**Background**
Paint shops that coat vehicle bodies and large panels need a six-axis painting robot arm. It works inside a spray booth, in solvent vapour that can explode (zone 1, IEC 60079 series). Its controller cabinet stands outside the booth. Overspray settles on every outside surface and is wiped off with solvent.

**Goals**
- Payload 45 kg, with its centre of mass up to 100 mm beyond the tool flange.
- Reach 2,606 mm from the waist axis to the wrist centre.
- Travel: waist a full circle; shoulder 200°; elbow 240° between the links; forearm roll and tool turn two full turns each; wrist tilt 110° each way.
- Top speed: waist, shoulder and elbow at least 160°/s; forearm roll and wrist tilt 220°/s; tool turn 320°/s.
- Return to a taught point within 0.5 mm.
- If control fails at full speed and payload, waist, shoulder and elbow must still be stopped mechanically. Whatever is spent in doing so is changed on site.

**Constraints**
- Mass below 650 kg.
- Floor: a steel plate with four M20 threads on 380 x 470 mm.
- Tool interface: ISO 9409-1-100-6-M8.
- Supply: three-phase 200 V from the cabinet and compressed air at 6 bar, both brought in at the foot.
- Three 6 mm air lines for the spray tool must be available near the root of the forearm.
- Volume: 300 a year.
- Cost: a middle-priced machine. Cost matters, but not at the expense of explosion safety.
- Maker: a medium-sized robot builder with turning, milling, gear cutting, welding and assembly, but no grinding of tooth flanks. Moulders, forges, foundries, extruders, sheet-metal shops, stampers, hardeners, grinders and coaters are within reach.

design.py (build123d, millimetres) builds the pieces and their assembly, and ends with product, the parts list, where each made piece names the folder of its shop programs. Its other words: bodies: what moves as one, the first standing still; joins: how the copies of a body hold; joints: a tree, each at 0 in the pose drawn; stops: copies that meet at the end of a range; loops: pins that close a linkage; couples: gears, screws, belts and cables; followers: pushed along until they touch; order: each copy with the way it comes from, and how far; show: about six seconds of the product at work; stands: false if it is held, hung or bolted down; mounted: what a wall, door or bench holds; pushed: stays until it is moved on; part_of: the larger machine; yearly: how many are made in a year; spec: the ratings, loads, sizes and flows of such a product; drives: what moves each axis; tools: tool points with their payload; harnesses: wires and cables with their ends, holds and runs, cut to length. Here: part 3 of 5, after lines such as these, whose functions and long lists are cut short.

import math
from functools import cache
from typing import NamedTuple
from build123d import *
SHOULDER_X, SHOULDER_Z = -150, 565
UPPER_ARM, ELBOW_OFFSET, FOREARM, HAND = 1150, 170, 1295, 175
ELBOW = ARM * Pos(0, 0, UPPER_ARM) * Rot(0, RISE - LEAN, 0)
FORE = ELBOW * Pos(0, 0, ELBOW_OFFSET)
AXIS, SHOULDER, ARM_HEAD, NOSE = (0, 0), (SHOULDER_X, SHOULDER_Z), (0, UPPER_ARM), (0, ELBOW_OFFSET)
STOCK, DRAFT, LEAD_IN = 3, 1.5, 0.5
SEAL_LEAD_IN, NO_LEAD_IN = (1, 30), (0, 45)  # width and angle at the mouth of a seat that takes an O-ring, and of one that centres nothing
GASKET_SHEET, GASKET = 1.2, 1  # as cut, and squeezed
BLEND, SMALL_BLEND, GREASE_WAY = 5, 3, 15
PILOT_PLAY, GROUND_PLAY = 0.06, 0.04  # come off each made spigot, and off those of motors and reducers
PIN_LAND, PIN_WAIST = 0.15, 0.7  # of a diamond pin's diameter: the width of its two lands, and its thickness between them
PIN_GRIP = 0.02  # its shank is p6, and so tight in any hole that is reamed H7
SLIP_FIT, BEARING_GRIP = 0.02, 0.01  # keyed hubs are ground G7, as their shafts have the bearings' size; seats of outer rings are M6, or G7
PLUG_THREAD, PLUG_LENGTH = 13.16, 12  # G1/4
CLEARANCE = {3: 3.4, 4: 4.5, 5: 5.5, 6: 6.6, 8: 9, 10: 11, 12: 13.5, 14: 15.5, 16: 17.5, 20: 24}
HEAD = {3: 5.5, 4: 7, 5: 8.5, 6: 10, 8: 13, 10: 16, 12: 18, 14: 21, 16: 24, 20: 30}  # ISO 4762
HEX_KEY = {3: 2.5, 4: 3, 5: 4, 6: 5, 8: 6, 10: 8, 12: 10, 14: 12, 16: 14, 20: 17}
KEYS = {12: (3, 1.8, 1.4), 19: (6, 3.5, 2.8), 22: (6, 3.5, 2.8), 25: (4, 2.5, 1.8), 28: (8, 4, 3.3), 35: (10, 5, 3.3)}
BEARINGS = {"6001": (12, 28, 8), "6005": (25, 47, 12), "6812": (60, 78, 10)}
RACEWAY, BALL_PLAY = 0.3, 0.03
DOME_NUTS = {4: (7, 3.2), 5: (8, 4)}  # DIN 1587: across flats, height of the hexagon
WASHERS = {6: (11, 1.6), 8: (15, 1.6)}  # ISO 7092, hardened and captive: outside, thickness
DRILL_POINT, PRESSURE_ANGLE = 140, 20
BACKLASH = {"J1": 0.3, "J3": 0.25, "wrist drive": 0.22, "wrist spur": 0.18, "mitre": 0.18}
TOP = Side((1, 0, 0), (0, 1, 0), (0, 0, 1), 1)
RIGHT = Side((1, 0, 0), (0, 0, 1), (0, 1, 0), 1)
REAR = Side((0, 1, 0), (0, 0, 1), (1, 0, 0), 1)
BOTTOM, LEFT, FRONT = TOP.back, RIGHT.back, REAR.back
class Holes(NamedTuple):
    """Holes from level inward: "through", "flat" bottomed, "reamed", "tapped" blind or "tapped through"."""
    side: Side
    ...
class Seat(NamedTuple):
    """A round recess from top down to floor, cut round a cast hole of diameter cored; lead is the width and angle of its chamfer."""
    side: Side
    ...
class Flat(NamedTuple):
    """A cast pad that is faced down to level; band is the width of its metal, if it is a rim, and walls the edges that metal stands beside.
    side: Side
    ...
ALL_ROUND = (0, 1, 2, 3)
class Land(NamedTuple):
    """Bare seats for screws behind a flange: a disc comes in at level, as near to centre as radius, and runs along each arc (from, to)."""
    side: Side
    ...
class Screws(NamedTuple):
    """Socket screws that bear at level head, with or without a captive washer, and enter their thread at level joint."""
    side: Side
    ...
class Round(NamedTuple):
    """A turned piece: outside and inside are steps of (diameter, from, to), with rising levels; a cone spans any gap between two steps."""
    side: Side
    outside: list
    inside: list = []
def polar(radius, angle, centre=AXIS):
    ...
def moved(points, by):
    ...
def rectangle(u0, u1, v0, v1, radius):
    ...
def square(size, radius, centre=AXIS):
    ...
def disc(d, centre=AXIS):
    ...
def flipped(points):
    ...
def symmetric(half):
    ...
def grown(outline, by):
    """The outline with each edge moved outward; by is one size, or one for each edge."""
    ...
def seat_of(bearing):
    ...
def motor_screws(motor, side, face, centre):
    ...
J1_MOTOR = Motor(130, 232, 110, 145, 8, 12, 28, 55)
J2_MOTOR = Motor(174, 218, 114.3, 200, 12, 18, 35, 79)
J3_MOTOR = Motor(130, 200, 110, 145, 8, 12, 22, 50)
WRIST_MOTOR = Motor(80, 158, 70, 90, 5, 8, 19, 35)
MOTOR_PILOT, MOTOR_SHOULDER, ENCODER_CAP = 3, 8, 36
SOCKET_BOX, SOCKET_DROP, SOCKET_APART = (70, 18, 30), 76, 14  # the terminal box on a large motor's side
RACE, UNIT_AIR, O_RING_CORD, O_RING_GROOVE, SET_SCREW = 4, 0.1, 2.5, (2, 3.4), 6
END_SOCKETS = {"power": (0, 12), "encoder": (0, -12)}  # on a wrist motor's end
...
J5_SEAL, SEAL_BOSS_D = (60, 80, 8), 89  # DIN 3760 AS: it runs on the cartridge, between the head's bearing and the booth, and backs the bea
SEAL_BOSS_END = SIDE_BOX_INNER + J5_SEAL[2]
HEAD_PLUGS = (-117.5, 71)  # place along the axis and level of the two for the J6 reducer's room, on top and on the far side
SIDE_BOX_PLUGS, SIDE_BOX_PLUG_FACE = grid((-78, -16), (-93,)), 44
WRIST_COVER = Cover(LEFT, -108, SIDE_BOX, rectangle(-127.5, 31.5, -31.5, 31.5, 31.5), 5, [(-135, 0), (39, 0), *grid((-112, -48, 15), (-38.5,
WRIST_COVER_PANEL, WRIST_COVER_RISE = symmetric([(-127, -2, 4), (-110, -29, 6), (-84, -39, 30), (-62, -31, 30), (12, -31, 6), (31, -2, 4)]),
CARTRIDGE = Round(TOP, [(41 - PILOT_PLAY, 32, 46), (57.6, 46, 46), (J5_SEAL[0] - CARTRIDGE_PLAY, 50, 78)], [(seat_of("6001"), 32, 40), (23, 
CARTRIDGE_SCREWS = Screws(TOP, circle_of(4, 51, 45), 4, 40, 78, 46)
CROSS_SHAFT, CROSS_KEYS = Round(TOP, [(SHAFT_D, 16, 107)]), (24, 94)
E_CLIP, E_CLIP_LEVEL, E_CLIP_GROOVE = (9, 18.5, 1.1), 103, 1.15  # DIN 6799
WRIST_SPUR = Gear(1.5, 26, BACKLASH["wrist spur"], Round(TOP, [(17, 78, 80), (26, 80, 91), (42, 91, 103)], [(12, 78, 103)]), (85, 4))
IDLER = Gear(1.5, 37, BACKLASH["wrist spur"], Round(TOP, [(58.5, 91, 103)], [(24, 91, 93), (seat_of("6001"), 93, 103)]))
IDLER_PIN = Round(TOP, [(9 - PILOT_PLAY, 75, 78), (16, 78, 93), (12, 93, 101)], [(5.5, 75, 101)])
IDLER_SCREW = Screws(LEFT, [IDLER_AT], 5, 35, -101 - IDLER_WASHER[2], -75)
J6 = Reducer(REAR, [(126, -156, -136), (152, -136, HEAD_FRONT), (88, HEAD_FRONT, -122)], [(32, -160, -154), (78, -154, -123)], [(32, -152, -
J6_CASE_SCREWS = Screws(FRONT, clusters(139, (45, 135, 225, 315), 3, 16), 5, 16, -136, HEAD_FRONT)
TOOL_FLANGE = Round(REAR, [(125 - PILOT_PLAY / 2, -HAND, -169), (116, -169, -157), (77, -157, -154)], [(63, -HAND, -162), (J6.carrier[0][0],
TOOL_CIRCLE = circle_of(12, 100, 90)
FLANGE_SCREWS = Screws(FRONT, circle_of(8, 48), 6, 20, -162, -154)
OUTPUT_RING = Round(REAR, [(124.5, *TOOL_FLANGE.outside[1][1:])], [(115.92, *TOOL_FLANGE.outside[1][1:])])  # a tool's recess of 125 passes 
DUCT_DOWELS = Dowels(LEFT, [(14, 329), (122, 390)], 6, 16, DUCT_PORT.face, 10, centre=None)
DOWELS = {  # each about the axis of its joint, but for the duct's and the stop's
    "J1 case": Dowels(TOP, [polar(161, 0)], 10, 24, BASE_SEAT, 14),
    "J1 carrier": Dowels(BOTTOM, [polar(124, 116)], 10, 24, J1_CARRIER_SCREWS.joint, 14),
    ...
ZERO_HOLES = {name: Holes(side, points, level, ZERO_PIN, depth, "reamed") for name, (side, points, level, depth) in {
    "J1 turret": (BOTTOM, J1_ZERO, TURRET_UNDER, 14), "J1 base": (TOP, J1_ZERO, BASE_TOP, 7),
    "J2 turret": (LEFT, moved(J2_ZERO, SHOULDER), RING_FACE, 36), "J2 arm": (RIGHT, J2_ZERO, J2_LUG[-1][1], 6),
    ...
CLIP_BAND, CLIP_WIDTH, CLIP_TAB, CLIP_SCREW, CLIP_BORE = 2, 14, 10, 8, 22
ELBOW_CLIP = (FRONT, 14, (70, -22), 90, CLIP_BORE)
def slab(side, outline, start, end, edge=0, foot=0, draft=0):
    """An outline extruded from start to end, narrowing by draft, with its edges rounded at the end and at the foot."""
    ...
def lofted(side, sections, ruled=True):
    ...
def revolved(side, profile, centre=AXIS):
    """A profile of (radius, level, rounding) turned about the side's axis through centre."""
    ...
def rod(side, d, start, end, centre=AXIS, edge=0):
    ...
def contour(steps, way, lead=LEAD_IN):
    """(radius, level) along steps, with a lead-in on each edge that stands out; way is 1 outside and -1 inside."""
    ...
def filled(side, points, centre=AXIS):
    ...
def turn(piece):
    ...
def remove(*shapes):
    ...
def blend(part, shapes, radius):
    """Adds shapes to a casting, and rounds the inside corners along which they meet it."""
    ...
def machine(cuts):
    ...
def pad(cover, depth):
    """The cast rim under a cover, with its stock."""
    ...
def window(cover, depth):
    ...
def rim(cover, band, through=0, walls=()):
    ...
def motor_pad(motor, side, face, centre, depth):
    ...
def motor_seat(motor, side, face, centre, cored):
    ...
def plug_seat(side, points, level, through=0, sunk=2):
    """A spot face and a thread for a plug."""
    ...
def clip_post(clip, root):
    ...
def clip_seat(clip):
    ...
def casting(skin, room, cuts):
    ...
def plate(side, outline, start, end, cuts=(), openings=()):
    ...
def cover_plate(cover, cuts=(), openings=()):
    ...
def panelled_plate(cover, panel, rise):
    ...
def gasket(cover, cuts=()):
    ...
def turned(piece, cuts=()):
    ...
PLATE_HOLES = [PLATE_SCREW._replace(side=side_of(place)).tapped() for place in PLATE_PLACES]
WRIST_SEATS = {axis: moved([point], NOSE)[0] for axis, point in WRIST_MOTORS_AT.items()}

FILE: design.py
def elbow_body(wall):
    radius = ELBOW_ROUND / 2 if wall else ELBOW_ROUND
    with BuildPart() as part:
        add(slab(RIGHT, grown(ELBOW_PROFILE, -wall), ELBOW_LEFT + wall, ELBOW_RIGHT - wall, edge=radius, foot=radius))
        add(slab(REAR, grown(ELBOW_SECTION, [0, 1 - wall, -wall, -wall, 1 - wall]), -300, 300), mode=Mode.INTERSECT)
        remove(slab(SLOPE, square(900, 0), -16 if wall else STOCK, 400))
    return part.part


def slope_rim():
    """The faced top of the housing, between its sides and as far as its tail."""
    (u0, _, w0), (u1, _, w1) = (SLOPE.sheet(0).to_local_coords(RIGHT.at(0, corner)) for corner in ELBOW_PROFILE[3:5])
    return rectangle(SLOPE_ENDS[0], u0 + (u1 - u0) * w0 / (w0 - w1), ELBOW_LEFT, ELBOW_RIGHT, ELBOW_ROUND)


@cache
def elbow_housing_skin():
    with BuildPart() as part:
        add(elbow_body(0))
        blend(part, revolved(REAR, ELBOW_NOSE, NOSE), BLEND)
        add(slab(FRONT, GEAR_CASE, -92, GEAR_CASE_FRONT, edge=7))
        blend(part, [rod(FRONT, 74, -95, WRIST_MOTOR_FACE - PINION_REACH[axis] - 12, WRIST_SEATS[axis], edge=10) for axis in ("J4", "J5")], SMALL_BLEND)
        add(rod(LEFT, J3.case[1][0] + 4, -66, J3_CASE_SCREWS.joint - STOCK))
        add(slab(LEFT, STOP_ROOT, -30, ELBOW_LEFT + 2, edge=8, foot=8))
        add(slab(LEFT, STOP_BLOCK, STOP_BLOCK_Y[1], STOP_BLOCK_Y[0]))
        add(slab(LEFT, STOP_RIB, -70, ELBOW_LEFT + 4, edge=5, foot=5))
        add([slab(FRONT, GEAR_CASE_PAD, GEAR_CASE_FRONT + 10, GEAR_CASE_PAD_FACE, edge=2), slab(RIGHT, ELBOW_BEAD, *ELBOW_BEAD_Y, edge=3, foot=3)])
        add([rod(LEFT, 28, -60, ELBOW_LEFT - 1, ELBOW_PLUGS[0], edge=2), rod(RIGHT, 27, 90, GEAR_CASE_PLUG_FACE + 2, GEAR_CASE_PLUG, edge=2)])
        add([pad(PANEL, 18), pad(J3_HOOD.cover, 16)])
    return part.part


@cache
def elbow_housing_room():
    with BuildPart() as part:
        add(elbow_body(ELBOW_WALL))
        remove(revolved(RIGHT, [(0, -110, 0), (134, -110, 0), (134, -70, 6), (93, -70, 6), (93, -40, 8), (0, -40, 0)]))
        remove(motor_pad(J3_MOTOR, RIGHT, J3_MOTOR_FACE, J3_MOTOR_AT, 24), rod(RIGHT, 72, -110, -45, J3_MOTOR_AT))
        remove(slab(REAR, rectangle(-110, 150, 96, 320, 5), -130, WRIST_MOTOR_FACE - 2, edge=4))
        remove(*(motor_pad(WRIST_MOTOR, REAR, WRIST_MOTOR_FACE, seat, 8) for seat in WRIST_SEATS.values()))
        remove(pad(PANEL._replace(outline=grown(PANEL.outline, 6)), 17), pad(J3_HOOD.cover, 15))
        remove(slab(RIGHT, rectangle(ELBOW_CLIP[1] + 2, 28, -150, ELBOW_CLIP[2][1] + 8, 4), ELBOW_CLIP[2][0] - 9, ELBOW_CLIP[2][0] + 9), clip_post(ELBOW_CLIP, 22))
        remove(rod(LEFT, 28, ELBOW_LEFT, ELBOW_LEFT + 15, ELBOW_PLUGS[1], edge=3))
        add(rod(RIGHT, 18, ELBOW_LEFT + 15, ELBOW_LEFT + 40, ELBOW_PLUGS[1]))
        add([window(PANEL, 22), window(J3_HOOD.cover, 20), window(SLOPE_COVER, 20)])
        add(filled(RIGHT, [(107, -115), (107, -86), (84, -86), (84, J3_CEILING), (28, J3_CEILING), (28, -30)]))
        add(filled(RIGHT, [(24, -87), (24, -44), (28, -40), (28, -20)], J3_MOTOR_AT))
        add(slab(REAR, square(WRIST_MOTOR.square + 4, 12, WRIST_SEATS["J6"]), WRIST_MOTOR_FACE + STOCK, 0))
        add(filled(REAR, [(72, NOSE_FACE - 15), (72, -173), (55, -173), (55, DECK_FRONT - 1)], NOSE))
        add([rod(REAR, 58, WRIST_MOTOR_FACE + 10, WRIST_MOTOR_FACE - PINION_REACH[axis] - 4, seat, edge=3) for axis, seat in WRIST_SEATS.items()])
        remove(*(rod(REAR, 20, floor - 2, floor, WRIST_SEATS[axis]) for axis, floor in PIN_FLOORS.items()))
    return part.part


PIN_HOLES = [Holes(REAR, [WRIST_SEATS[axis]], floor, *PIN_SEAT, "reamed") for axis, floor in PIN_FLOORS.items()]
J3_SEAT_FACE = Flat(LEFT, disc(J3.case[1][0] + 4), J3_CASE_SCREWS.joint, 30, ALL_ROUND)
ELBOW_HOUSING_CUTS = [
    J3_SEAT_FACE, Seat(LEFT, AXIS, J3.ring[0], J3_CASE_SCREWS.joint, -87, 214, SEAL_LEAD_IN), J3_CASE_SCREWS.tapped(), DOWELS["J3 case"].seats(),
    Seat(LEFT, AXIS, J3_SEAL[1], J3_CEILING, J3_CEILING + J3_SEAL[2], 56),
    *plug_seat(LEFT, ELBOW_PLUGS[:1], ELBOW_LEFT + 1), Holes(LEFT, ELBOW_PLUGS[:1], ELBOW_LEFT + 1, 6, 61), *plug_seat(LEFT, ELBOW_PLUGS[1:], ELBOW_LEFT + 1, 14),
    *plug_seat(BOTTOM, [J3_PLUG], J3_PLUG_FACE, sunk=5), Holes(BOTTOM, [J3_PLUG], J3_PLUG_FACE, 6, 54),
    *rim(J3_HOOD.cover, 19), *motor_seat(J3_MOTOR, RIGHT, J3_MOTOR_FACE, J3_MOTOR_AT, 56), *plug_seat(RIGHT, [GEAR_CASE_PLUG], GEAR_CASE_PLUG_FACE, 19),
    Flat(FRONT, disc(NOSE_D, NOSE), NOSE_FACE, 26), Seat(FRONT, NOSE, J4.ring[0], NOSE_FACE, -171, 110, SEAL_LEAD_IN), J4_CASE_SCREWS._replace(points=moved(J4_CASE_SCREWS.points, NOSE)).tapped(), DOWELS["J4 case"].seats(NOSE),
    Holes(FRONT, [NOSE], DECK_FRONT - 1, 20, 13.5, "flat"), Seat(FRONT, NOSE, BEARINGS["6001"][1] + SLIP_FIT, DECK_FRONT - 1, DECK_FRONT + BEARINGS["6001"][2] + WAVE_HEIGHT, 20),
    *rim(PANEL, 23), Holes(FRONT, GEAR_CASE_HOLES.points, GEAR_CASE_PAD_FACE, 12, 1, "flat"), GEAR_CASE_HOLES, *clip_seat(ELBOW_CLIP),
    *(cut for seat in WRIST_SEATS.values() for cut in motor_seat(WRIST_MOTOR, REAR, WRIST_MOTOR_FACE, seat, 58)), *PIN_HOLES, *PLATE_HOLES,
    Flat(SLOPE, rectangle(*SLOPE_ENDS, ELBOW_LEFT, ELBOW_RIGHT, 0), 0, 117), SLOPE_COVER.screws.tapped(),
]


def make_elbow_housing():
    return casting(elbow_housing_skin(), elbow_housing_room(), ELBOW_HOUSING_CUTS)


# ---------------------------------------------------------------- forearm
FOREARM_PILOTS = [(112, FOREARM_REAR, FOREARM_REAR - 6), (74, FOREARM_FRONT, FOREARM_FRONT + 5)]


@cache
def forearm_skin():
    with BuildPart() as part:
        rear, front = FOREARM_REAR + STOCK, FOREARM_FRONT - STOCK
        add(revolved(REAR, [(0, rear, 0), (FOREARM_SKIN[0][0], rear, 0), *FOREARM_SKIN, (FOREARM_SKIN[-1][0], front, 0), (0, front, 0)]))
        rib = lofted(REAR, [(x, rectangle(FOREARM_RIB[0][0], r, -FOREARM_RIB_WIDTH / 2, FOREARM_RIB_WIDTH / 2, 4)) for r, x, _ in FOREARM_RIB[1:3]])
        blend(part, [Rot(angle, 0, 0) * rib for angle in range(0, 360, 90)], SMALL_BLEND)
        r = FOREARM_BOSS_D / 2
        blend(part, [revolved(TOP, [(0, 50, 0), (r + 5, 50, 0), (r - 1, FOREARM_BOSS_TOP, 3), (0, FOREARM_BOSS_TOP, 0)], point) for point in FOREARM_BOSSES], BLEND)
    return part.part


@cache
def forearm_room():
    rear, front = FOREARM_REAR + 15, FOREARM_FRONT - 15
    return revolved(REAR, [(0, rear, 0), (FOREARM_ROOM[0][0], rear, 0), *FOREARM_ROOM, (FOREARM_ROOM[-1][0], front, 0), (0, front, 0)])


FOREARM_CUTS = [
    Flat(REAR, disc(2 * FOREARM_SKIN[0][0]), FOREARM_REAR, 32), Seat(REAR, AXIS, *FOREARM_PILOTS[0], 106),
    Holes(REAR, FOREARM_REAR_SCREWS.points, FOREARM_REAR, CLEARANCE[8], FOREARM_REAR_SCREWS.grip), Land(REAR, AXIS, FOREARM_REAR_SCREWS.head, FOREARM_SKIN[2][0] + 0.3, [(0, 360)]), DOWELS["Forearm"].sockets(),
    Flat(FRONT, disc(2 * FOREARM_SKIN[-1][0]), FOREARM_FRONT, 25), Seat(FRONT, AXIS, *FOREARM_PILOTS[1], 68),
    Holes(FRONT, NECK_POINTS, FOREARM_FRONT, CLEARANCE[6], FOREARM_FRONT_SCREWS.grip), Land(FRONT, AXIS, FOREARM_FRONT_SCREWS.head, *NECK_LANDS), DOWELS["Neck"].sockets()._replace(side=FRONT, level=FOREARM_FRONT),
    Holes(TOP, FOREARM_BOSSES, FOREARM_BOSS_TOP, 8, 12, "tapped"),
]


def make_forearm():
    return casting(forearm_skin(), forearm_room(), FOREARM_CUTS)


# ---------------------------------------------------------------- wrist
def cartridge_screws(centre):
    screws = CARTRIDGE_SCREWS
    return Screws(LEFT, moved(screws.points, centre), screws.d, screws.length, -screws.head, -screws.joint)


@cache
def wrist_body_skin():
    with BuildPart() as part:
        add(revolved(REAR, [(0, BODY_NOSE, 0), (26, BODY_NOSE, 10), (28, 0, 0), (37.5, 14, 6), (37.5, NECK_BACK, 3), (59, NECK_BACK, 2), (59, NECK_FACE + STOCK, 0), (0, NECK_FACE + STOCK, 0)]))
        blend(part, slab(REAR, NECK_SECTION, 32, 92, edge=4, foot=4), BLEND)
        add(slab(REAR, rectangle(-45, 43, -11, 11, 4), 78, NECK_SCREWS.head + 4, foot=3))
        add([slab(LEFT, NECK_PAD, -35, NECK_PAD_FACE, edge=1.5), slab(BOTTOM, NECK_LUG, -25, NECK_LUG_END, edge=3)])
        add([rod(RIGHT, 25, 30, WRIST_PLUG_FACE + 1, WRIST_PLUG, edge=1), rod(TOP, 24, 15, BODY_PLUG_FACE + 1, BODY_PLUG, edge=1)])
        add(filled(LEFT, [(31.5, 12), (31.5, BODY_LEFT + 10), (BODY_BOSS / 2, BODY_LEFT + 4), (BODY_BOSS / 2, BODY_BOSS_END - STOCK)]))
        add(rod(LEFT, BODY_DISC, BODY_RIGHT + STOCK, J5_CARRIER_SCREWS.head - 1.5, edge=1))
    return part.part


@cache
def wrist_body_room():
    with BuildPart() as part:
        add(revolved(REAR, [(0, -31, 0), (21.5, -31, 3), (21.5, 4, 0), (31.5, 16, 3), (31.5, 120, 0), (28.5, 126, 0), (28.5, NECK_FACE + 15, 0), (0, NECK_FACE + 15, 0)]))
        add(filled(RIGHT, [(27.5, BODY_BOSS_END - 15), (27.5, BODY_LEFT - STOCK), (18, BODY_LEFT - STOCK), (18, -34), (21, -31), (21, 8), (30.5, 16), (30.5, BODY_RIGHT + 15)]))
    return part.part


WRIST_BODY_CUTS = [
    Flat(RIGHT, disc(BODY_DISC + 7), BODY_RIGHT, 35, ALL_ROUND), Seat(RIGHT, AXIS, J5.carrier[0][0], BODY_RIGHT, 22, 61), *plug_seat(RIGHT, [WRIST_PLUG], WRIST_PLUG_FACE, 15),
    Holes(RIGHT, J5_CARRIER_SCREWS.points, BODY_RIGHT, CLEARANCE[8], J5_CARRIER_SCREWS.grip + 1.5), DOWELS["J5 carrier"].seats(), ZERO_HOLES["J5 body"], *plug_seat(TOP, [BODY_PLUG], BODY_PLUG_FACE, 16),
    Flat(LEFT, disc(BODY_BOSS), BODY_BOSS_END, 9), Seat(LEFT, AXIS, J5_SEAL[0] + 0.4, BODY_BOSS_END, BODY_LEFT, 36), Seat(LEFT, AXIS, 41, BODY_LEFT, -30, 36), cartridge_screws(AXIS).tapped(),
    J5_CARRIER_SCREWS.sunk(1.5),
    Flat(REAR, disc(118), NECK_FACE, 31), Seat(REAR, AXIS, NECK_BORE, NECK_FACE, 120, 57), Holes(REAR, NECK_POINTS, NECK_FACE, CLEARANCE[6], NECK_SCREWS.grip),
    Land(REAR, AXIS, NECK_SCREWS.head, *NECK_LANDS), DOWELS["Neck"].sockets(),
    Holes(REAR, [AXIS], -31, 22, 12.5, "flat"), Seat(REAR, AXIS, BEARINGS["6001"][1] + SLIP_FIT, -31, -SMALL_MITRE.mount - BEARINGS["6001"][2], 22),
]


def make_wrist_body():
    return casting(wrist_body_skin(), wrist_body_room(), WRIST_BODY_CUTS)


@cache
def wrist_head_skin():
    with BuildPart() as part:
        add(revolved(REAR, HEAD_BLOCK))
        blend(part, slab(REAR, HEAD_LUGS, HEAD_FRONT + 1, -104, edge=3), SMALL_BLEND)
        add(slab(RIGHT, HEAD_RING, HEAD_RING_Y[0], HEAD_RING_Y[1] - 1, foot=2))
        add(rod(RIGHT, 188, HEAD_RING_Y[0] + 4, HEAD_RING_Y[1] + STOCK))
        add(revolved(RIGHT, [(0, -70, 0), (36, -70, 0), (36, -44, 4), (31, -38, 4), (31, 28, 14), (0, 28, 0)], CROSS_AT))
        blend(part, slab(LEFT, SIDE_BOX, SIDE_BOX_INNER, WRIST_COVER.face - STOCK, foot=2), SMALL_BLEND)
        add([slab(REAR, HEAD_RIB, *HEAD_RIB_X, edge=2), rod(RIGHT, 22, 50, HEAD_PLUGS[1] + 1, (HEAD_PLUGS[0], 0))])
        add(rod(LEFT, 16, -66, -56, (IDLER_AT[0] - 2, 0), edge=2))
        add([slab(RIGHT, outline, HEAD_RING_Y[0] + 2, HEAD_RING_Y[1] - 2) for outline in (RING_LUG, flipped(RING_LUG))])
        add(revolved(RIGHT, [(0, SIDE_BOX_FLOOR - 3, 0), (39, SIDE_BOX_FLOOR - 3, 0), (SEAL_BOSS_D / 2, SIDE_BOX_FLOOR + 3, 3), (SEAL_BOSS_D / 2, SEAL_BOSS_END, 1), (0, SEAL_BOSS_END, 0)]))
        remove(rod(REAR, HEAD_BLOCK_D + 4, HEAD_FRONT - STOCK, -HAND))
    return part.part


@cache
def wrist_head_room():
    with BuildPart() as part:
        add(window(WRIST_COVER, SIDE_BOX_FLOOR - WRIST_COVER.face - 1))
        add(rod(LEFT, 70, SIDE_BOX_FLOOR + 3, SEAL_BOSS_END + 10))
        add(rod(LEFT, 66, SIDE_BOX_FLOOR - 6, SIDE_BOX_INNER))
        add(revolved(RIGHT, [(0, -85, 0), (27.5, -85, 0), (27.5, -49, 0), (18, -49, 0), (18, -34, 0), (22, -30, 0), (22, 21.5, 6), (0, 21.5, 0)], CROSS_AT))
        add(filled(REAR, [(41, HEAD_FRONT - 15), (41, -124), (34, -124), (32, -116), (21, -110), (21, CROSS_AT[0])]))
        add(rod(RIGHT, 140, HEAD_RING_Y[0] - 10, HEAD_RING_Y[1] + 15))
    return part.part

WRIST_HEAD_CUTS = [
    *rim(WRIST_COVER, 22), Seat(LEFT, CROSS_AT, 61, SIDE_BOX_FLOOR - 1, BODY_LEFT, 36), Seat(LEFT, CROSS_AT, 41, BODY_LEFT, -30, 36), cartridge_screws(CROSS_AT).tapped(),
    Holes(LEFT, [IDLER_AT], SIDE_BOX_FLOOR - 1, 18, 1, "flat"), Seat(LEFT, IDLER_AT, 9, SIDE_BOX_FLOOR, IDLER_SCREW.joint + 0.5), IDLER_SCREW.tapped(),
    Flat(RIGHT, disc(188), HEAD_RING_Y[1], 25, ALL_ROUND), Seat(RIGHT, AXIS, J5.ring[0], HEAD_RING_Y[1], HEAD_RING_Y[0] - 1, 140, SEAL_LEAD_IN), J5_CASE_SCREWS.tapped(14), DOWELS["J5 case"].seats(), ZERO_HOLES["J5 head"],
    Seat(RIGHT, AXIS, J5_SEAL[1], SEAL_BOSS_END, SIDE_BOX_INNER, 70), Seat(RIGHT, AXIS, seat_of("6812"), SIDE_BOX_INNER, SIDE_BOX_INNER - BEARINGS["6812"][2] - 0.3, 70, (0.3, 45)),
    Flat(FRONT, disc(HEAD_BLOCK_D), HEAD_FRONT, 30, ALL_ROUND), Seat(FRONT, AXIS, J6.ring[0], HEAD_FRONT, -121.5, 66, SEAL_LEAD_IN), J6_CASE_SCREWS.tapped(), DOWELS["J6 case"].seats(),
    *plug_seat(TOP, SIDE_BOX_PLUGS, SIDE_BOX_PLUG_FACE, 13),
    *(cut for side in (TOP, RIGHT) for cut in (*plug_seat(side, [(HEAD_PLUGS[0], 0)], HEAD_PLUGS[1], sunk=HEAD_BLOCK_D / 2 - HEAD_PLUGS[1]), Holes(side, [(HEAD_PLUGS[0], 0)], HEAD_PLUGS[1], 5, 42))),
]


def make_wrist_head():
    return casting(wrist_head_skin(), wrist_head_room(), WRIST_HEAD_CUTS)


def make_wrist_cover():
    return panelled_plate(WRIST_COVER, WRIST_COVER_PANEL, WRIST_COVER_RISE)


# ---------------------------------------------------------------- rear box
BOX_INNER_ROOF = BOX_ROOF - BOX_SHEET
BOX_END, BOX_PLAN = rectangle(-BOX_HALF, BOX_HALF, BOX_FLOOR, BOX_ROOF, 1), rectangle(BOX_FRONT, BOX_BACK, -BOX_HALF, BOX_HALF, 0)
STANDOFFS = moved(BOARD_HOLES, BOARD_AT)
BOX_EARTH_SCREW = Screws(TOP, [(440, -10)], 5, 8, BOX_DECK + 1, BOX_DECK)
BOX_TRAY_HOLES = [GLAND_PLATE.screws.passed(BOX_SHEET), NAME_SCREWS.passed(BOX_SHEET), Holes(TOP, [BREATHER_AT], BOX_INNER_FLOOR, UNION_THREAD + 0.5, BOX_SHEET)]
BOX_DECK_HOLES = [*(screws.tapped(DECK_SHEET) for screws in (BRACKET_SCREWS, CLEAT_SCREWS, VALVE_SCREWS, SWITCH_SCREWS, BATTERY_SCREWS, TERMINAL_SCREWS, BOX_EARTH_SCREW)),
                  Holes(TOP, STANDOFFS, BOX_DECK, 4.2, DECK_SHEET)]
GLAND_PLATE_HOLES = [GLAND_SCREWS.tapped(GLAND_PLATE.thick)]
BRACKET_HOLES = [SOCKET_SCREWS.tapped(BRACKET_SHEET)]
SOCKET_WINDOW = moved(rectangle(-SOCKET_BODY[0] / 2 - 0.5, SOCKET_BODY[0] / 2 + 0.5, -SOCKET_BODY[1] / 2 - 0.5, SOCKET_BODY[1] / 2 + 0.5, 2), SOCKET_AT)
ELBOW_PLATE_HOLES = [ELBOW_PLATE_BOLTS.clear(), Holes(LEFT, [HEAD_PLUG], ELBOW_PLATE_BOLTS.head, HEAD_PLUG_HOLE, ELBOW_PLATE_BOLTS.grip)]
OUTLET_HOLE = disc(OUTLET_THREAD[0] + 0.5, OUTLET_AT)


def make_box_tray():
    t, half = BOX_SHEET, BOX_HALF
    section = [(-half, BOX_INNER_ROOF, 0), (-half, BOX_FLOOR, 2 * t), (half, BOX_FLOOR, 2 * t), (half, BOX_INNER_ROOF, 0),
               (half - t, BOX_INNER_ROOF, 0), (half - t, BOX_INNER_FLOOR, t), (t - half, BOX_INNER_FLOOR, t), (t - half, BOX_INNER_ROOF, 0)]
    with BuildPart() as part:
        add(slab(REAR, section, BOX_FRONT, BOX_BACK))
        remove(window(GLAND_PLATE, t), slab(RIGHT, OUTLET_HOLE, half - t, half))
        machine(BOX_TRAY_HOLES)
    return part.part


def make_box_top():
    return plate(TOP, BOX_PLAN, BOX_INNER_ROOF, BOX_ROOF, [BOX_LID.screws.passed(BOX_SHEET)], [BOX_LID.opening])


def make_box_deck():
    return plate(TOP, DECK_OUTLINE, BOX_INNER_FLOOR, BOX_DECK, BOX_DECK_HOLES, [disc(BREATHER_ROOM, BREATHER_AT)])


def make_box_front():
    return plate(REAR, BOX_END, BASE_PORT.above(0), BOX_FRONT, [BASE_PORT.screws.clear()], [BASE_PORT.opening])


def make_box_back():
    return plate(REAR, BOX_END, BOX_BACK, BOX_BACK + BOX_SHEET, [BOX_ACCESS])


def make_box_lid():
    return cover_plate(BOX_LID)


def make_gland_plate():
    return cover_plate(GLAND_PLATE, GLAND_PLATE_HOLES, [disc(GLAND.inside[0][0], CONDUIT_AT)])


def make_name_plate():
    return plate(LEFT, NAME_PLATE, NAME_SCREWS.joint, NAME_SCREWS.head, [NAME_SCREWS.clear()])


def make_socket_bracket():
    t, y = BRACKET_SHEET, BRACKET_Y
    section = [(y, BRACKET_TOP, 0), (y, BOX_DECK, 2 * t), (y - BRACKET_FOOT, BOX_DECK, 0), (y - BRACKET_FOOT, BOX_DECK + t, 0), (y - t, BOX_DECK + t, t), (y - t, BRACKET_TOP, 0)]
    with BuildPart() as part:
        add(slab(REAR, section, *BRACKET_X))
        remove(slab(RIGHT, SOCKET_WINDOW, y - t, y))
        machine([BRACKET_SCREWS.clear(), Holes(RIGHT, BOX_UNIONS, y, UNION_THREAD + 0.5, t), *BRACKET_HOLES])
    return part.part


# ---------------------------------------------------------------- plates and gaskets
def make_bottom_plate():
    return cover_plate(BOTTOM_PLATE)


def make_hood_plate():
    return panelled_plate(HOOD_PLATE, grown(HOOD_PLATE.outline, -PLATE_RIM), PLATE_RISE)


def make_access_plate():
    return panelled_plate(ACCESS_PLATE, grown(ACCESS_PLATE.outline, -PLATE_RIM), PLATE_RISE)


def make_elbow_plate():
    return cover_plate(ELBOW_PLATE, ELBOW_PLATE_HOLES)


def make_fitting_panel():
    return cover_plate(PANEL, [Holes(FRONT, PANEL_UNIONS, PANEL.above(PANEL.thick), UNION_THREAD + 0.5, PANEL.thick)])


def make_bottom_gasket():
    return gasket(BOTTOM_PLATE)


def make_box_gasket():
    return gasket(BASE_PORT)


def make_box_lid_gasket():
    return gasket(BOX_LID)


def make_gland_gasket():
    return gasket(GLAND_PLATE, [GLAND_SCREWS._replace(joint=GLAND_PLATE.face).clear()])


def make_j1_hood_gasket():
    return gasket(J1_HOOD.cover)


def make_hood_plate_gasket():
    return gasket(HOOD_PLATE)


def make_j2_hood_gasket():
    return gasket(J2_HOOD.cover)


def make_duct_gasket():
    return gasket(DUCT_PORT, [DUCT_DOWELS.sockets()])


def make_duct_lid_gasket():
    return gasket(DUCT_LID.cover)


def make_access_gasket():
    return gasket(ACCESS_PLATE)


def make_elbow_plate_gasket():
    with BuildPart() as part:
        add([gasket(ELBOW_PLATE), slab(LEFT, HEAD_PLUG_BOSS, ELBOW_PLATE.face, ELBOW_PLATE.above(GASKET_SHEET - GASKET))])
        machine([ELBOW_PLATE.screws.clear(), *ELBOW_PLATE_HOLES])
    return part.part


def make_j3_hood_gasket():
    return gasket(J3_HOOD.cover)


def make_elbow_hood_gasket():
    return gasket(ELBOW_HOOD.cover)


def make_panel_gasket():
    return gasket(PANEL)


def make_wrist_gasket():
    return gasket(WRIST_COVER)


def make_cable_seal():
    return plate(TOP, disc(GLAND_FLANGE.inside[0][0] + SEAL_OVERSIZE), 0, CABLE_SEAL, [Holes(TOP, [point], CABLE_SEAL, CABLE_GRIP * d, CABLE_SEAL) for point, d in SEAL_HOLES.values()])


# ---------------------------------------------------------------- turned pieces
J1_SLEEVE_CUTS = [J1_SLEEVE_SCREWS.clear()]
J3_SLEEVE_CUTS = [J3_SLEEVE_SCREWS.clear()]
REAR_COLLAR_CUTS = [COLLAR_SCREWS.clear(), FOREARM_REAR_SCREWS.tapped(), DOWELS["Forearm"].seats(), DOWELS["J4 carrier"].seats(), ZERO_HOLES["J4 collar"]]
FRONT_COLLAR_CUTS = [FOREARM_FRONT_SCREWS._replace(joint=FOREARM + FOREARM_FRONT).tapped(FOREARM + FOREARM_FRONT - NECK_FACE),
                     DOWELS["Neck"].seats()._replace(side=REAR, level=FOREARM + FOREARM_FRONT, depth=19)]
J5_CAP_CUTS = [J5_CASE_SCREWS._replace(joint=J5_CAP.outside[0][1]).clear(), ZERO_HOLES["J5 cap"]]
CARTRIDGE_CUTS = [CARTRIDGE_SCREWS.clear()]
TOOL_FLANGE_CUTS = [Holes(FRONT, TOOL_CIRCLE[:1], -HAND, 8, 10, "reamed"), Holes(FRONT, TOOL_CIRCLE[1:], -HAND, 8, 11, "tapped"), FLANGE_SCREWS.clear(), DOWELS["Flange"].sockets()]


def make_j1_sleeve():
    return turned(J1_SLEEVE, J1_SLEEVE_CUTS)


def make_j2_sleeve():
    return turned(J2_SLEEVE)


def make_j3_sleeve():
    return turned(J3_SLEEVE, J3_SLEEVE_CUTS)


def make_rear_collar():
    d, level, width = COLLAR_GROOVE
    with BuildPart() as part:
        turn(REAR_COLLAR)
        remove(revolved(REAR, rectangle(d / 2, d, level, level + width, 0)))
        machine(REAR_COLLAR_CUTS)
    return part.part


def make_front_collar():
    return turned(FRONT_COLLAR, FRONT_COLLAR_CUTS)


def make_j5_cap():
    return turned(J5_CAP, J5_CAP_CUTS)


def make_cartridge():
    return turned(CARTRIDGE, CARTRIDGE_CUTS)


def make_idler_pin():
    return turned(IDLER_PIN)


def make_pinion_pin():
    return turned(PINION_PIN)


def make_tool_flange():
    return turned(TOOL_FLANGE, TOOL_FLANGE_CUTS)


def make_output_ring():
    return turned(OUTPUT_RING)


def make_shaft_steady():
    return turned(STEADY)


def key_bar(side, d, middle, length, proud):
    """A round-ended key, or its slot, on the u side of a shaft along the side's axis."""
    width, depth, _ = KEYS[d]
    with BuildPart() as part:
        with BuildSketch(Plane(side.at(middle, (d / 2 - depth, 0)), x_dir=side.w, z_dir=side.u)):
            SlotOverall(length, width)
        extrude(amount=depth + proud)
    return part.part


def make_drive_tube():
    with BuildPart() as part:
        turn(DRIVE_TUBE)
        machine([STEADY_HOLE])
        remove(*(key_bar(REAR, TUBE_D, middle, TUBE_KEY, 1) for middle in TUBE_KEYS))
    return part.part


def make_tube_sleeve():
    return turned(TUBE_SLEEVE)


def make_drive_shaft():
    with BuildPart() as part:
        turn(DRIVE_SHAFT)
        remove(*(key_bar(REAR, SHAFT_D, middle, SHAFT_KEY, 1) for middle in SHAFT_KEYS))
    return part.part


def make_cross_shaft():
    with BuildPart() as part:
        turn(CROSS_SHAFT)
        remove(revolved(TOP, rectangle(E_CLIP[0] / 2, SHAFT_D, E_CLIP_LEVEL, E_CLIP_LEVEL + E_CLIP_GROOVE, 0)))
        remove(*(key_bar(TOP, SHAFT_D, middle, SHAFT_KEY, 1) for middle in CROSS_KEYS))
    return part.part


# ---------------------------------------------------------------- gears: a tooth and the keyway lie on +x
def half_gap(module, teeth, radius, backlash):
    """Half the angle of an involute tooth gap at a radius, in radians."""
    pitch = module * teeth / 2
    base = pitch * math.cos(math.radians(PRESSURE_ANGLE))
    roll = [math.acos(min(base / r, 1)) for r in (radius, pitch)]
    return (math.pi * module + backlash) / (4 * pitch) + math.tan(roll[0]) - roll[0] - math.tan(roll[1]) + roll[1]


def keyed_hub(bore, start, end, hub, lock):
    """The keyway and the set screw's hole."""
    width, _, depth = KEYS[bore]
    remove(slab(TOP, rectangle(0, bore / 2 + depth, -width / 2, width / 2, 0), start, end))
    remove(rod(RIGHT, lock[1], 0, hub / 2 + 1, (0, lock[0])))


def hub_of(gear):
    return next(d for d, start, end in gear.blank.outside if start < gear.lock[0] < end)


def gear_blank(gear):
    *others, (d, start, end) = gear.blank.inside
    return gear.blank._replace(inside=[*others, (d + SLIP_FIT, start, end)]) if gear.lock else gear.blank


def gear_cuts(gear):
    if not gear.screws:
        return []
    sunk = gear.blank.outside[-1][2] - gear.screws.head
    return [gear.screws.clear()] if gear.blank.inside[-1][1] == gear.screws.head else [gear.screws.sunk(sunk), gear.screws.clear()]


def spur_gear(gear):
    m, (_, start, end) = gear.module, max(gear.blank.outside)
    pitch = m * gear.teeth / 2
    root, tip = pitch - 1.25 * m, pitch + 1.1 * m
    foot = max(root + 0.3 * m, pitch * math.cos(math.radians(PRESSURE_ANGLE)))
    flank = [polar(r, math.degrees(half_gap(m, gear.teeth, r, gear.backlash))) for r in (foot + (tip - foot) * k / 4 for k in range(5))]
    corner = (root, flank[0][1] - 0.18 * m)
    with BuildPart() as part:
        turn(gear_blank(gear))
        with BuildSketch(mode=Mode.PRIVATE) as gap:
            with BuildLine():
                Spline(flank)
                Spline(flipped(flank))
                Polyline(flank[0], corner, *flipped([flank[0], corner]))
                Line(flank[-1], flipped(flank)[0])
            make_face()
        with BuildSketch(Plane.XY.offset(start)):
            with PolarLocations(0, gear.teeth, start_angle=180 / gear.teeth):
                add(gap.sketch)
        extrude(amount=end - start, mode=Mode.SUBTRACT)
        if gear.lock:
            keyed_hub(*gear.blank.inside[-1], hub_of(gear), gear.lock)
        machine(gear_cuts(gear))
    return part.part


def cone_length(gear):
    return gear.module * gear.teeth / math.sqrt(2)


def on_cone(along, height):
    """(radius, z) at a length along the pitch cone and a height above it."""
    return (along + height) / math.sqrt(2), (height - along) / math.sqrt(2)


def mitre_blank(gear):
    """The outside of the blank as (radius, z), from the hub's end to the floor of the dish."""
    full, tip, root = cone_length(gear), MITRE_ADDENDUM * gear.module, -(MITRE_DEDENDUM + 0.3) * gear.module
    small, heel, back = 1 - gear.face / full, on_cone(full, root), SHIM - gear.mount
    return [(gear.hub / 2 - LEAD_IN, back), (gear.hub / 2, back + LEAD_IN), (gear.hub / 2, heel[1]), heel,
            on_cone(full, tip), on_cone(full * small, tip * small), on_cone(full * small, root * small)]


def mitre_flank(gear, height):
    """A point of the flank at the large end, at a height above the pitch cone, of a gap that lies on +x."""
    full = cone_length(gear)
    angle = half_gap(gear.module, gear.teeth * math.sqrt(2), full + height, BACKLASH["mitre"]) * math.sqrt(2)
    r, z = on_cone(full, height)
    return Vector(r * math.cos(angle), r * math.sin(angle), z)


def mitre_gear(gear):
    full, line, blank = cone_length(gear), Vector(1, 0, -1).normalized(), mitre_blank(gear)
    rays = [mitre_flank(gear, gear.module * h) for h in (-MITRE_DEDENDUM, -0.75, -0.35, 0.1, 0.6, 1.1)]
    sections = []
    for along in (full - gear.face - 1, full + 1):
        flank = [ray * (along / ray.dot(line)) for ray in rays]
        other = [Vector(p.X, -p.Y, p.Z) for p in flank]
        sections.append(Wire([Edge.make_spline(flank), Edge.make_line(flank[-1], other[-1]), Edge.make_spline(other[::-1]), Edge.make_line(other[0], flank[0])]))
    toe, heel = (section.vertices().sort_by(Axis.Z)[0] for section in sections)
    slot = slab(RIGHT, [(toe.X, toe.Z, 0), (heel.X, heel.Z, 0), (heel.X + 2, heel.Z + 2, 0), (toe.X + 2, toe.Z + 2, 0)], -MITRE_SLOT / 2, MITRE_SLOT / 2)
    gap = Solid.make_loft(sections, ruled=True) + slot
    with BuildPart() as part:
        add(filled(TOP, blank))
        remove(filled(TOP, contour([(gear.bore + SLIP_FIT, SHIM - gear.mount, blank[-1][1])], -1)))
        with PolarLocations(0, gear.teeth, start_angle=180 / gear.teeth):
            remove(gap)
        keyed_hub(gear.bore, -gear.mount, 0, gear.hub, gear.lock)
    return part.part


def make_j1_gear():
    return spur_gear(J1_GEAR)


def make_j1_pinion():
    return spur_gear(J1_PINION)


def make_j3_gear():
    return spur_gear(J3_GEAR)


def make_j3_pinion():
    return spur_gear(J3_PINION)


def make_j4_gear():
    return spur_gear(J4_GEAR)


def make_j5_gear():
    return spur_gear(J5_GEAR)


def make_j6_gear():
    return spur_gear(J6_GEAR)


def make_j4_pinion():
    return spur_gear(WRIST_PINIONS["J4"])


def make_j5_pinion():
    return spur_gear(WRIST_PINIONS["J5"])


def make_j6_pinion():
    return spur_gear(WRIST_PINIONS["J6"])


def make_wrist_spur():
    return spur_gear(WRIST_SPUR)


def make_idler():
    return spur_gear(IDLER)


def make_large_mitre():
    return mitre_gear(LARGE_MITRE)


def make_small_mitre():
    return mitre_gear(SMALL_MITRE)


def make_encoder_board():
    length, width, thick = BOARD_SIZE
    return plate(TOP, rectangle(-length / 2, length / 2, -width / 2, width / 2, 0), 0, thick, [Holes(TOP, BOARD_HOLES, thick, 3.2, thick)])


# ---------------------------------------------------------------- bought parts
@cache
def make_screw(d, length):
    tip, edge = min(0.12 * d, 0.6), 0.1 * d
    with BuildPart() as part:
        add(filled(TOP, [(d / 2 - tip, -length), (d / 2, tip - length), (d / 2, 0), (HEAD[d] / 2, 0), (HEAD[d] / 2, d - edge), (HEAD[d] / 2 - edge, d)]))
        with BuildSketch(Plane.XY.offset(d)):
            RegularPolygon(HEX_KEY[d] / 2, 6, major_radius=False)
        extrude(amount=-0.55 * d, mode=Mode.SUBTRACT)
    return part.part


@cache
def make_washer_screw(d, length):
    outside, thick = WASHERS[d]
    with BuildPart() as part:
        add([Pos(0, 0, thick) * make_screw(d, length), rod(TOP, outside, 0, thick)])
    return part.part

@cache
def make_dowel(d, length):
    return turned(Round(TOP, [(d, 0, length)]))


@cache
def make_diamond_pin(d, length, sunk, tail):
    """Round where it is pressed in. What stands out is ground under size and relieved along x, so that its hole may lie 0.12 nearer to the pilot, or further."""
    head, land, waist = d - GROUND_PLAY, PIN_LAND * d / 2, PIN_WAIST * d / 2
    relief = symmetric([(waist, 0, 0), (land, -d / 2, 0), (d, -d / 2, 0)])[:-1]
    ends = [(0, tail)] * (tail > 0) + [(sunk, length)]
    with BuildPart() as part:
        turn(Round(TOP, [*((head, *end) for end in ends[:-1]), (d + PIN_GRIP, tail, sunk), (head, sunk, length)]))
        remove(*(Rot(0, 0, angle) * slab(TOP, relief, *end) for end in ends for angle in (0, 180)))
    return part.part


@cache
def make_set_screw(d):
    with BuildPart() as part:
        add(filled(TOP, [(0.38 * d, -SET_SCREW), (d / 2, 0.12 * d - SET_SCREW), (d / 2, 0)]))
        with BuildSketch():
            RegularPolygon(d / 4, 6, major_radius=False)
        extrude(amount=-d / 2, mode=Mode.SUBTRACT)
    return part.part


def make_plug():
    r = PLUG_THREAD / 2
    with BuildPart() as part:
        add(filled(TOP, [(r - 1, -PLUG_LENGTH), (r, 1 - PLUG_LENGTH), (r, 0), (9.5, 0), (9.5, 4), (8.5, 5)]))
        with BuildSketch(Plane.XY.offset(5)):
            RegularPolygon(3, 6, major_radius=False)
        extrude(amount=-6, mode=Mode.SUBTRACT)
    return part.part


def make_ring(bore, outside, width):
    """A washer, standoff or needle bush."""
    with BuildPart() as part:
        with BuildSketch():
            Circle(outside / 2)
            Circle(bore / 2, mode=Mode.SUBTRACT)
        extrude(amount=width)
    return part.part


def make_shim(gear):
    return make_ring(gear.bore + 0.1, SHIM_D[gear.bore], SHIM)


def make_e_clip():
    groove, outside, thick = E_CLIP
    with BuildPart() as part:
        add(make_ring(*E_CLIP))
        remove(slab(TOP, symmetric([(0, -0.42 * groove, 0), (outside, -0.7 * groove, 0)]), 0, thick))
    return part.part


def inner_ring_d(bore):
    outside = next(size[1] for size in BEARINGS.values() if size[0] == bore)
    return round(bore + 0.32 * (outside - bore), 1)


def ball_row(name, air):
    bore, outside, width = BEARINGS[name]
    return Pos(0, 0, 3 * width / 8 - air) * make_ring(inner_ring_d(bore) - 2 * (RACEWAY + air), outside, width / 4 + 2 * air)


def make_inner_ring(name):
    bore, _, width = BEARINGS[name]
    with BuildPart() as part:
        add(make_ring(bore, inner_ring_d(bore), width))
        remove(ball_row(name, BALL_PLAY))
    return part.part


def make_outer_ring(name):
    bore, outside, width = BEARINGS[name]
    with BuildPart() as part:
        add([make_ring(inner_ring_d(bore) + 0.4, outside, width), ball_row(name, 0)])
    return part.part


def make_lip_seal(bore, outside, width):
    r, rim_r = bore / 2, outside / 2
    return revolved(TOP, [(r + 1, 0, 0), (rim_r, 0, 0), (rim_r, width, 0), (rim_r - 2, width, 0), (rim_r - 2, 2, 0), (r + 3, 2, 0), (r + 3, width - 1, 0), (r, width - 1, 0), (r, width - 3, 0)])


def make_wave_spring(bore, outside):
    """As fitted; it is WAVE_FREE high when free."""
    wave, rise = (bore + outside) / 4, WAVE_HEIGHT - WAVE_STRIP
    under = [(wave * k / 2, rise * (k % 2)) for k in range(-3, 4)]
    over = moved(under, (0, WAVE_STRIP))
    with BuildPart() as part:
        with BuildSketch(Plane.XZ):
            with BuildLine():
                for points in (under, over):
                    Spline(points, tangents=[(1, 0)] * len(points))
                Line(under[0], over[0])
                Line(under[-1], over[-1])
            make_face()
        extrude(amount=outside, both=True)
        add(make_ring(bore, outside, WAVE_HEIGHT), mode=Mode.INTERSECT)
    return part.part


def make_o_ring(reducer):
    with BuildPart() as part:
        Torus(reducer.ring[0] / 2 - O_RING_GROOVE[0] + O_RING_CORD / 2, O_RING_CORD / 2)
    return part.part


def make_key(d, length):
    return key_bar(TOP, d, 0, length, KEYS[d][2] - 0.2)


def motor_sockets(motor):
    """Mouth and way out of the power and the encoder socket."""
    if motor is WRIST_MOTOR:
        return {name: ((x, y, motor.length), (0, 0, 1)) for name, (x, y) in END_SOCKETS.items()}
    y, z = -(motor.square + SOCKET_BOX[1]) / 2, motor.length - SOCKET_DROP
    return {"power": ((SOCKET_APART, y, z), (0, 0, -1)), "encoder": ((-SOCKET_APART, y, z), (0, 0, -1))}


def make_motor(motor):
    half, body = motor.square / 2, motor.length - ENCODER_CAP
    relief = (motor.circle - HEAD[motor.screw] - 3) / math.sqrt(2) - half
    frame = symmetric([(-half, -relief, 2), (-relief, -half, 2), (relief, -half, 2), (half, -relief, 2)])
    with BuildPart() as part:
        add(slab(TOP, square(motor.square, 0.13 * motor.square), 0, motor.flange))
        add(slab(TOP, frame, motor.flange, body))
        add(rod(TOP, 0.56 * motor.square + 10, body, motor.length, edge=4))
        add(filled(TOP, contour([(motor.pilot - GROUND_PLAY, -MOTOR_PILOT, 1)], 1)))
        if motor is not WRIST_MOTOR:
            width, depth, height = SOCKET_BOX
            add(slab(TOP, rectangle(-width / 2, width / 2, -half - depth, 2 - half, 1), motor.length - SOCKET_DROP, motor.length - SOCKET_DROP + height))
        remove(filled(TOP, contour(rotor_steps(motor, 0.1)[1:], 1, 0)))
        machine([motor_screws(motor, TOP, 0, AXIS).clear()])
    return part.part


def rotor_steps(motor, air=0):
    top = motor.length - ENCODER_CAP - 12
    return [(motor.shaft, -motor.reach, -MOTOR_SHOULDER), (motor.shaft + 6 + air, -MOTOR_SHOULDER, 24 - air), (motor.square / 2 + 6 * air, 24 - air, top + air)]


def make_rotor(motor):
    free = motor.reach - MOTOR_SHOULDER
    with BuildPart() as part:
        add(filled(TOP, contour(rotor_steps(motor), 1)))
        add(key_bar(TOP, motor.shaft, free / 2 - motor.reach, free - 5, KEYS[motor.shaft][2] - 0.3))
    return part.part


def race(reducer, d, air):
    return rod(reducer.side, d + RACE + 2 * air, reducer.race[0] - air, reducer.race[1] + air)


def stepped(reducer, steps, play=0):
    return filled(reducer.side, contour([(d - play, start, end) for d, start, end in steps], 1))


def make_reducer_case(reducer, cuts):
    side, d, (pilot, level), (depth, width) = reducer.side, max(reducer.carrier)[0], reducer.ring, O_RING_GROOVE
    with BuildPart() as part:
        add(stepped(reducer, reducer.case, GROUND_PLAY))
        remove(rod(side, d + 2 * UNIT_AIR, reducer.case[0][1], reducer.carrier[-1][2] + UNIT_AIR if reducer is J5 else reducer.case[-1][2]))
        remove(race(reducer, d, UNIT_AIR))
        remove(revolved(side, rectangle(pilot / 2 - depth, pilot / 2 + 1, level - width / 2, level + width / 2, 0)))
        machine(cuts)
    return part.part


def make_reducer_carrier(reducer, cuts):
    (d, _, _), (bore, start, end) = max(reducer.carrier), max(reducer.input)
    low, high = reducer.carrier[0][1], reducer.carrier[-1][2]
    with BuildPart() as part:
        add([stepped(reducer, reducer.carrier, GROUND_PLAY), race(reducer, d, 0)])
        remove(rod(reducer.side, bore + 2 * UNIT_AIR, start - 1 if reducer in (J2, J6) else low, high))
        remove(race(reducer, bore, UNIT_AIR))
        machine(cuts)
    return part.part


def stub_middle(reducer):
    return sum(min(reducer.input)[1:]) / 2


def make_reducer_input(reducer, cuts=()):
    side, (d, start, end) = reducer.side, max(reducer.input)
    with BuildPart() as part:
        add([stepped(reducer, reducer.input), race(reducer, d, 0)])
        if reducer.bore:
            remove(rod(side, reducer.bore, start, end))
        else:
            stub = min(reducer.input)[0]
            remove(key_bar(side, stub, stub_middle(reducer), TUBE_KEY if stub == TUBE_D else SHAFT_KEY, 1))
        if reducer is J2:
            width, _, depth = KEYS[reducer.bore]
            remove(slab(side, rectangle(0, reducer.bore / 2 + depth, -width / 2, width / 2, 0), start, end))
        machine(cuts)
    return part.part


def gear_screws(reducer, gear):
    """The screws of a gear on the end of a reducer's hollow input, in the link's coordinates."""
    end = reducer.input[-1][2]
    return gear.screws._replace(side=reducer.side, head=end + gear.screws.head, joint=end)


REDUCER_HOLES = {  # in case, carrier and input
    "J1": ([J1_CASE_SCREWS.tapped(), DOWELS["J1 case"].sockets()], [J1_CARRIER_SCREWS.sunk(15), J1_CARRIER_SCREWS.clear(), DOWELS["J1 carrier"].sockets()], [gear_screws(J1, J1_GEAR).tapped()]),
    "J2": ([J2_CASE_SCREWS._replace(points=moved(J2_CASE_SCREWS.points, (-SHOULDER_X, -SHOULDER_Z))).clear(), DOWELS["J2 case"].sockets()],
           [HUB_SCREWS.tapped(), HUB_BOLTS.tapped(), DOWELS["J2 carrier"].sockets()], []),
    "J3": ([J3_CASE_SCREWS.clear(), DOWELS["J3 case"].sockets(), ZERO_HOLES["J3 case"]], [J3_CARRIER_SCREWS.tapped(), DOWELS["J3 carrier"].sockets()], [gear_screws(J3, J3_GEAR).tapped()]),
    "J4": ([J4_CASE_SCREWS.clear(), DOWELS["J4 case"].sockets(), ZERO_HOLES["J4 case"]], [COLLAR_SCREWS.tapped(), DOWELS["J4 carrier"].sockets()], [gear_screws(J4, J4_GEAR).tapped()]),
    "J5": ([J5_CASE_SCREWS.clear(), DOWELS["J5 case"].sockets(), ZERO_HOLES["J5 cap"]], [J5_CARRIER_SCREWS.tapped(), DOWELS["J5 carrier"].sockets()], []),
    "J6": ([J6_CASE_SCREWS.clear(), DOWELS["J6 case"].sockets(), ZERO_HOLES["J6 case"]], [FLANGE_SCREWS.tapped(), DOWELS["Flange"].seats()], []),
}


@cache
def make_clip(bore):
    """A cushioned P-clip, DIN 3016: its screw stands at the origin, and the bundle runs along y."""
    centre = (-CLIP_TAB - bore / 2, CLIP_BAND + bore / 2)
    with BuildPart() as part:
        add(rod(RIGHT, bore + 2 * CLIP_BAND, -CLIP_WIDTH / 2, CLIP_WIDTH / 2, centre))
        add(slab(TOP, [(centre[0], -CLIP_WIDTH / 2, 0), (7, -CLIP_WIDTH / 2, 6), (7, CLIP_WIDTH / 2, 6), (centre[0], CLIP_WIDTH / 2, 0)], 0, CLIP_BAND))
        remove(rod(RIGHT, bore, -CLIP_WIDTH, CLIP_WIDTH, moved([centre], (0, 0.05))[0]), rod(TOP, CLEARANCE[6], 0, CLIP_BAND))
    return part.part


def make_union():
    with BuildPart() as part:
        add(filled(TOP, [(5.5, -UNION_TAIL), (UNION_THREAD / 2, 0.5 - UNION_TAIL), (UNION_THREAD / 2, 0), (12, 0), (12, 2), (7, 2), (7, 30), (4, 31), (4, 42), (5, 43), (5, 47), (3.5, UNION_NOSE)]))
        with BuildSketch(Plane.XY.offset(2)):
            RegularPolygon(8.5, 6, major_radius=False)
        extrude(amount=12)
        with BuildSketch(Plane.XY.offset(20)):
            RegularPolygon(7.2, 6, major_radius=False)
        extrude(amount=7)
        remove(rod(TOP, 4, -UNION_TAIL, UNION_NOSE))
    return part.part


def make_nut(thread, flats, height):
    with BuildPart() as part:
        with BuildSketch():
            RegularPolygon(flats / 2, 6, major_radius=False)
            Circle(thread / 2, mode=Mode.SUBTRACT)
        extrude(amount=height)
    return part.part


def make_union_nut():
    return make_nut(UNION_THREAD, 18, 6)


def make_dome_nut(d):
    flats, height = DOME_NUTS[d]
    r = 0.475 * flats
    with BuildPart() as part:
        with BuildSketch():
            RegularPolygon(flats / 2, 6, major_radius=False)
        extrude(amount=height)
        add(rod(TOP, 2 * r, 0, 2 * d, edge=r - 0.2))
        remove(rod(TOP, d, 0, 1.2 * d))
    return part.part


def make_breather():
    with BuildPart() as part:
        with BuildSketch():
            RegularPolygon(9.5, 6, major_radius=False)
        extrude(amount=6)
        add(rod(TOP, UNION_THREAD, 0, -UNION_TAIL))
        remove(rod(TOP, 4, -UNION_TAIL, 6))
    return part.part


def make_edge_bush(sleeve):
    (wall, length, lip), r = EDGE_BUSH, sleeve.inside[0][0] / 2 - PILOT_PLAY
    return revolved(TOP, [(r, 0, 0), (r + wall, 0, 0), (r + wall, lip, 0.8), (r - wall, lip, 3), (r - wall, -length, 1.8), (r, -length, 0)])


def make_vent():
    with BuildPart() as part:
        add(filled(TOP, contour([(VENT_THREAD, -16, 0), (42, 0, 8), (VENT_D, 8, VENT_LENGTH)], 1)))
        remove(rod(TOP, 16, -16, 14), rod(TOP, VENT_D - 6, VENT_LENGTH - 1.5, VENT_LENGTH))
        remove(rod(TOP, VENT_D - 8, 13, VENT_LENGTH - 5))
        with Locations((0, 0, VENT_LENGTH - 13)):
            with PolarLocations(VENT_D / 2, 8):
                Box(14, 16, 14, mode=Mode.SUBTRACT)
    return part.part


def make_purge_outlet():
    (d, length), (thread, _, tail) = OUTLET_BODY, OUTLET_THREAD
    return turned(Round(TOP, [(thread, -tail, 0), (d, 0, length)], [(OUTLET_BORE, -tail, length)]))


def make_cleat(cap):
    """The saddle or the cap of a two-bolt cable cleat."""
    (width, length), r, middle = CLEAT_SIZE, SEAL_HOLES["power"][1] / 2, POWER_AT[1] - BOX_DECK
    low, high = (middle, CLEAT_SCREWS.grip) if cap else (0, middle)
    with BuildPart() as part:
        if cap:
            add(rod(RIGHT, 2 * (r + CLEAT_WALL), -length / 2, length / 2, (0, middle)))
            split(bisect_by=Plane.XY.offset(low))
        add(slab(TOP, rectangle(-width / 2, width / 2, -length / 2, length / 2, 3), low, high))
        remove(rod(RIGHT, 2 * r, -length, length, (0, middle)))
        screws = CLEAT_SCREWS._replace(points=moved(CLEAT_SCREWS.points, (-CLEAT_AT[0], -CLEAT_AT[1])), head=CLEAT_SCREWS.grip, joint=0)
        machine([screws.clear(), screws.sunk(r)])
    return part.part


def make_hose_clamp():
    _, outside, width = HOSE_CLAMP
    worm = (outside / 2 + 4.5, width / 2)
    with BuildPart() as part:
        add([make_ring(*HOSE_CLAMP), rod(RIGHT, 10, -11, 11, worm)])
        with BuildSketch(RIGHT.sheet(11)):
            with Locations(worm):
                RegularPolygon(3.5, 6, major_radius=False)
        extrude(amount=6, dir=RIGHT.w)
    return part.part


def make_gland_flange():
    return turned(GLAND_FLANGE, [Holes(TOP, moved(GLAND_SCREWS.points, (-CONDUIT_AT[0], -CONDUIT_AT[1])), GLAND_SCREWS.grip, CLEARANCE[GLAND_SCREWS.d], GLAND_SCREWS.grip)])


def make_conduit():
    bend = Axis((0, -CONDUIT_BEND, 0), (1, 0, 0))
    rib = revolved(TOP, [(CONDUIT_ROOT / 2 - 1, -3, 0), (CONDUIT_D / 2, -2.2, 1.5), (CONDUIT_D / 2, 2.2, 1.5), (CONDUIT_ROOT / 2 - 1, 3, 0)])
    cuff = GLAND.inside[1][2] - GLAND.inside[1][1]
    with BuildPart() as part:
        with BuildSketch():
            Circle(CONDUIT_ROOT / 2)
            Circle(CONDUIT_BORE / 2, mode=Mode.SUBTRACT)
        revolve(axis=bend, revolution_arc=CONDUIT_SWEEP)
        add(Pos(0, 0, -cuff) * make_ring(CONDUIT_BORE - 1, CONDUIT_D, cuff + 0.5))
        add([rib.rotate(bend, CONDUIT_SWEEP * (k + 0.6) / CONDUIT_RIBS) for k in range(CONDUIT_RIBS)])
    return part.part


def make_power_socket():
    with BuildPart() as part:
        Box(*SOCKET_FLANGE, align=(Align.CENTER, Align.CENTER, Align.MIN))
        Box(*SOCKET_BODY[:2], 2 * SOCKET_BODY[2])
        fillet(part.edges().filter_by(Axis.Z), 2)
        machine([Holes(TOP, moved(SOCKET_SCREWS.points, (-SOCKET_AT[0], -SOCKET_AT[1])), SOCKET_FLANGE[2], CLEARANCE[SOCKET_SCREWS.d], SOCKET_FLANGE[2])])
    return part.part


def make_deck_unit(size, screws, centre):
    """A valve, switch, battery or terminal block on its foot."""
    points = moved(screws.points, (-centre[0], -centre[1]))
    with BuildPart() as part:
        add(slab(TOP, rectangle(-size[0] / 2, size[0] / 2, -size[1] / 2, size[1] / 2, 3), 0, size[2], edge=2))
        add(slab(TOP, rectangle(points[0][0] - 6, points[1][0] + 6, points[0][1] - 6, points[1][1] + 6, 3), 0, UNIT_FOOT))
        machine([Holes(TOP, points, UNIT_FOOT, CLEARANCE[4], UNIT_FOOT)])
    return part.part


# ---------------------------------------------------------------- places
WORLD, TURRET_J2 = Location(), Pos(SHOULDER_X, 0, SHOULDER_Z)


def meshed(phase, teeth, other, direction):
    """The turn at which a gear of other teeth meshes with one that is turned by phase."""
    return direction + 180 - (phase - direction) * teeth / other + 180 / other


MOTORS = {"J1": J1_MOTOR, "J2": J2_MOTOR, "J3": J3_MOTOR, "J4": WRIST_MOTOR, "J5": WRIST_MOTOR, "J6": WRIST_MOTOR}
MOTOR_PLACES = {"J1": TOP.place(TURRET_DECK, J1_MOTOR_AT), "J2": RIGHT.place(J2_MOTOR_FACE, SHOULDER, 180), "J3": ELBOW * RIGHT.place(J3_MOTOR_FACE, J3_MOTOR_AT),
                **{axis: FORE * REAR.place(WRIST_MOTOR_FACE, point) for axis, point in WRIST_MOTORS_AT.items()}}
ROTOR_TURNS = {"J1": meshed(0, J1_GEAR.teeth, J1_PINION.teeth, J1_MOTOR_ANGLE), "J2": 180, "J3": meshed(0, J3_GEAR.teeth, J3_PINION.teeth, -J3_MOTOR_ANGLE),
               **{axis: meshed(0, DRIVE_TEETH, PINION_TEETH, angle) for axis, angle in WRIST_MOTOR_ANGLES.items()}}
ROTOR_PLACES = {axis: MOTOR_PLACES[axis] * Rot(0, 0, angle) for axis, angle in ROTOR_TURNS.items()}
WRIST_AXES = list(WRIST_MOTOR_ANGLES)
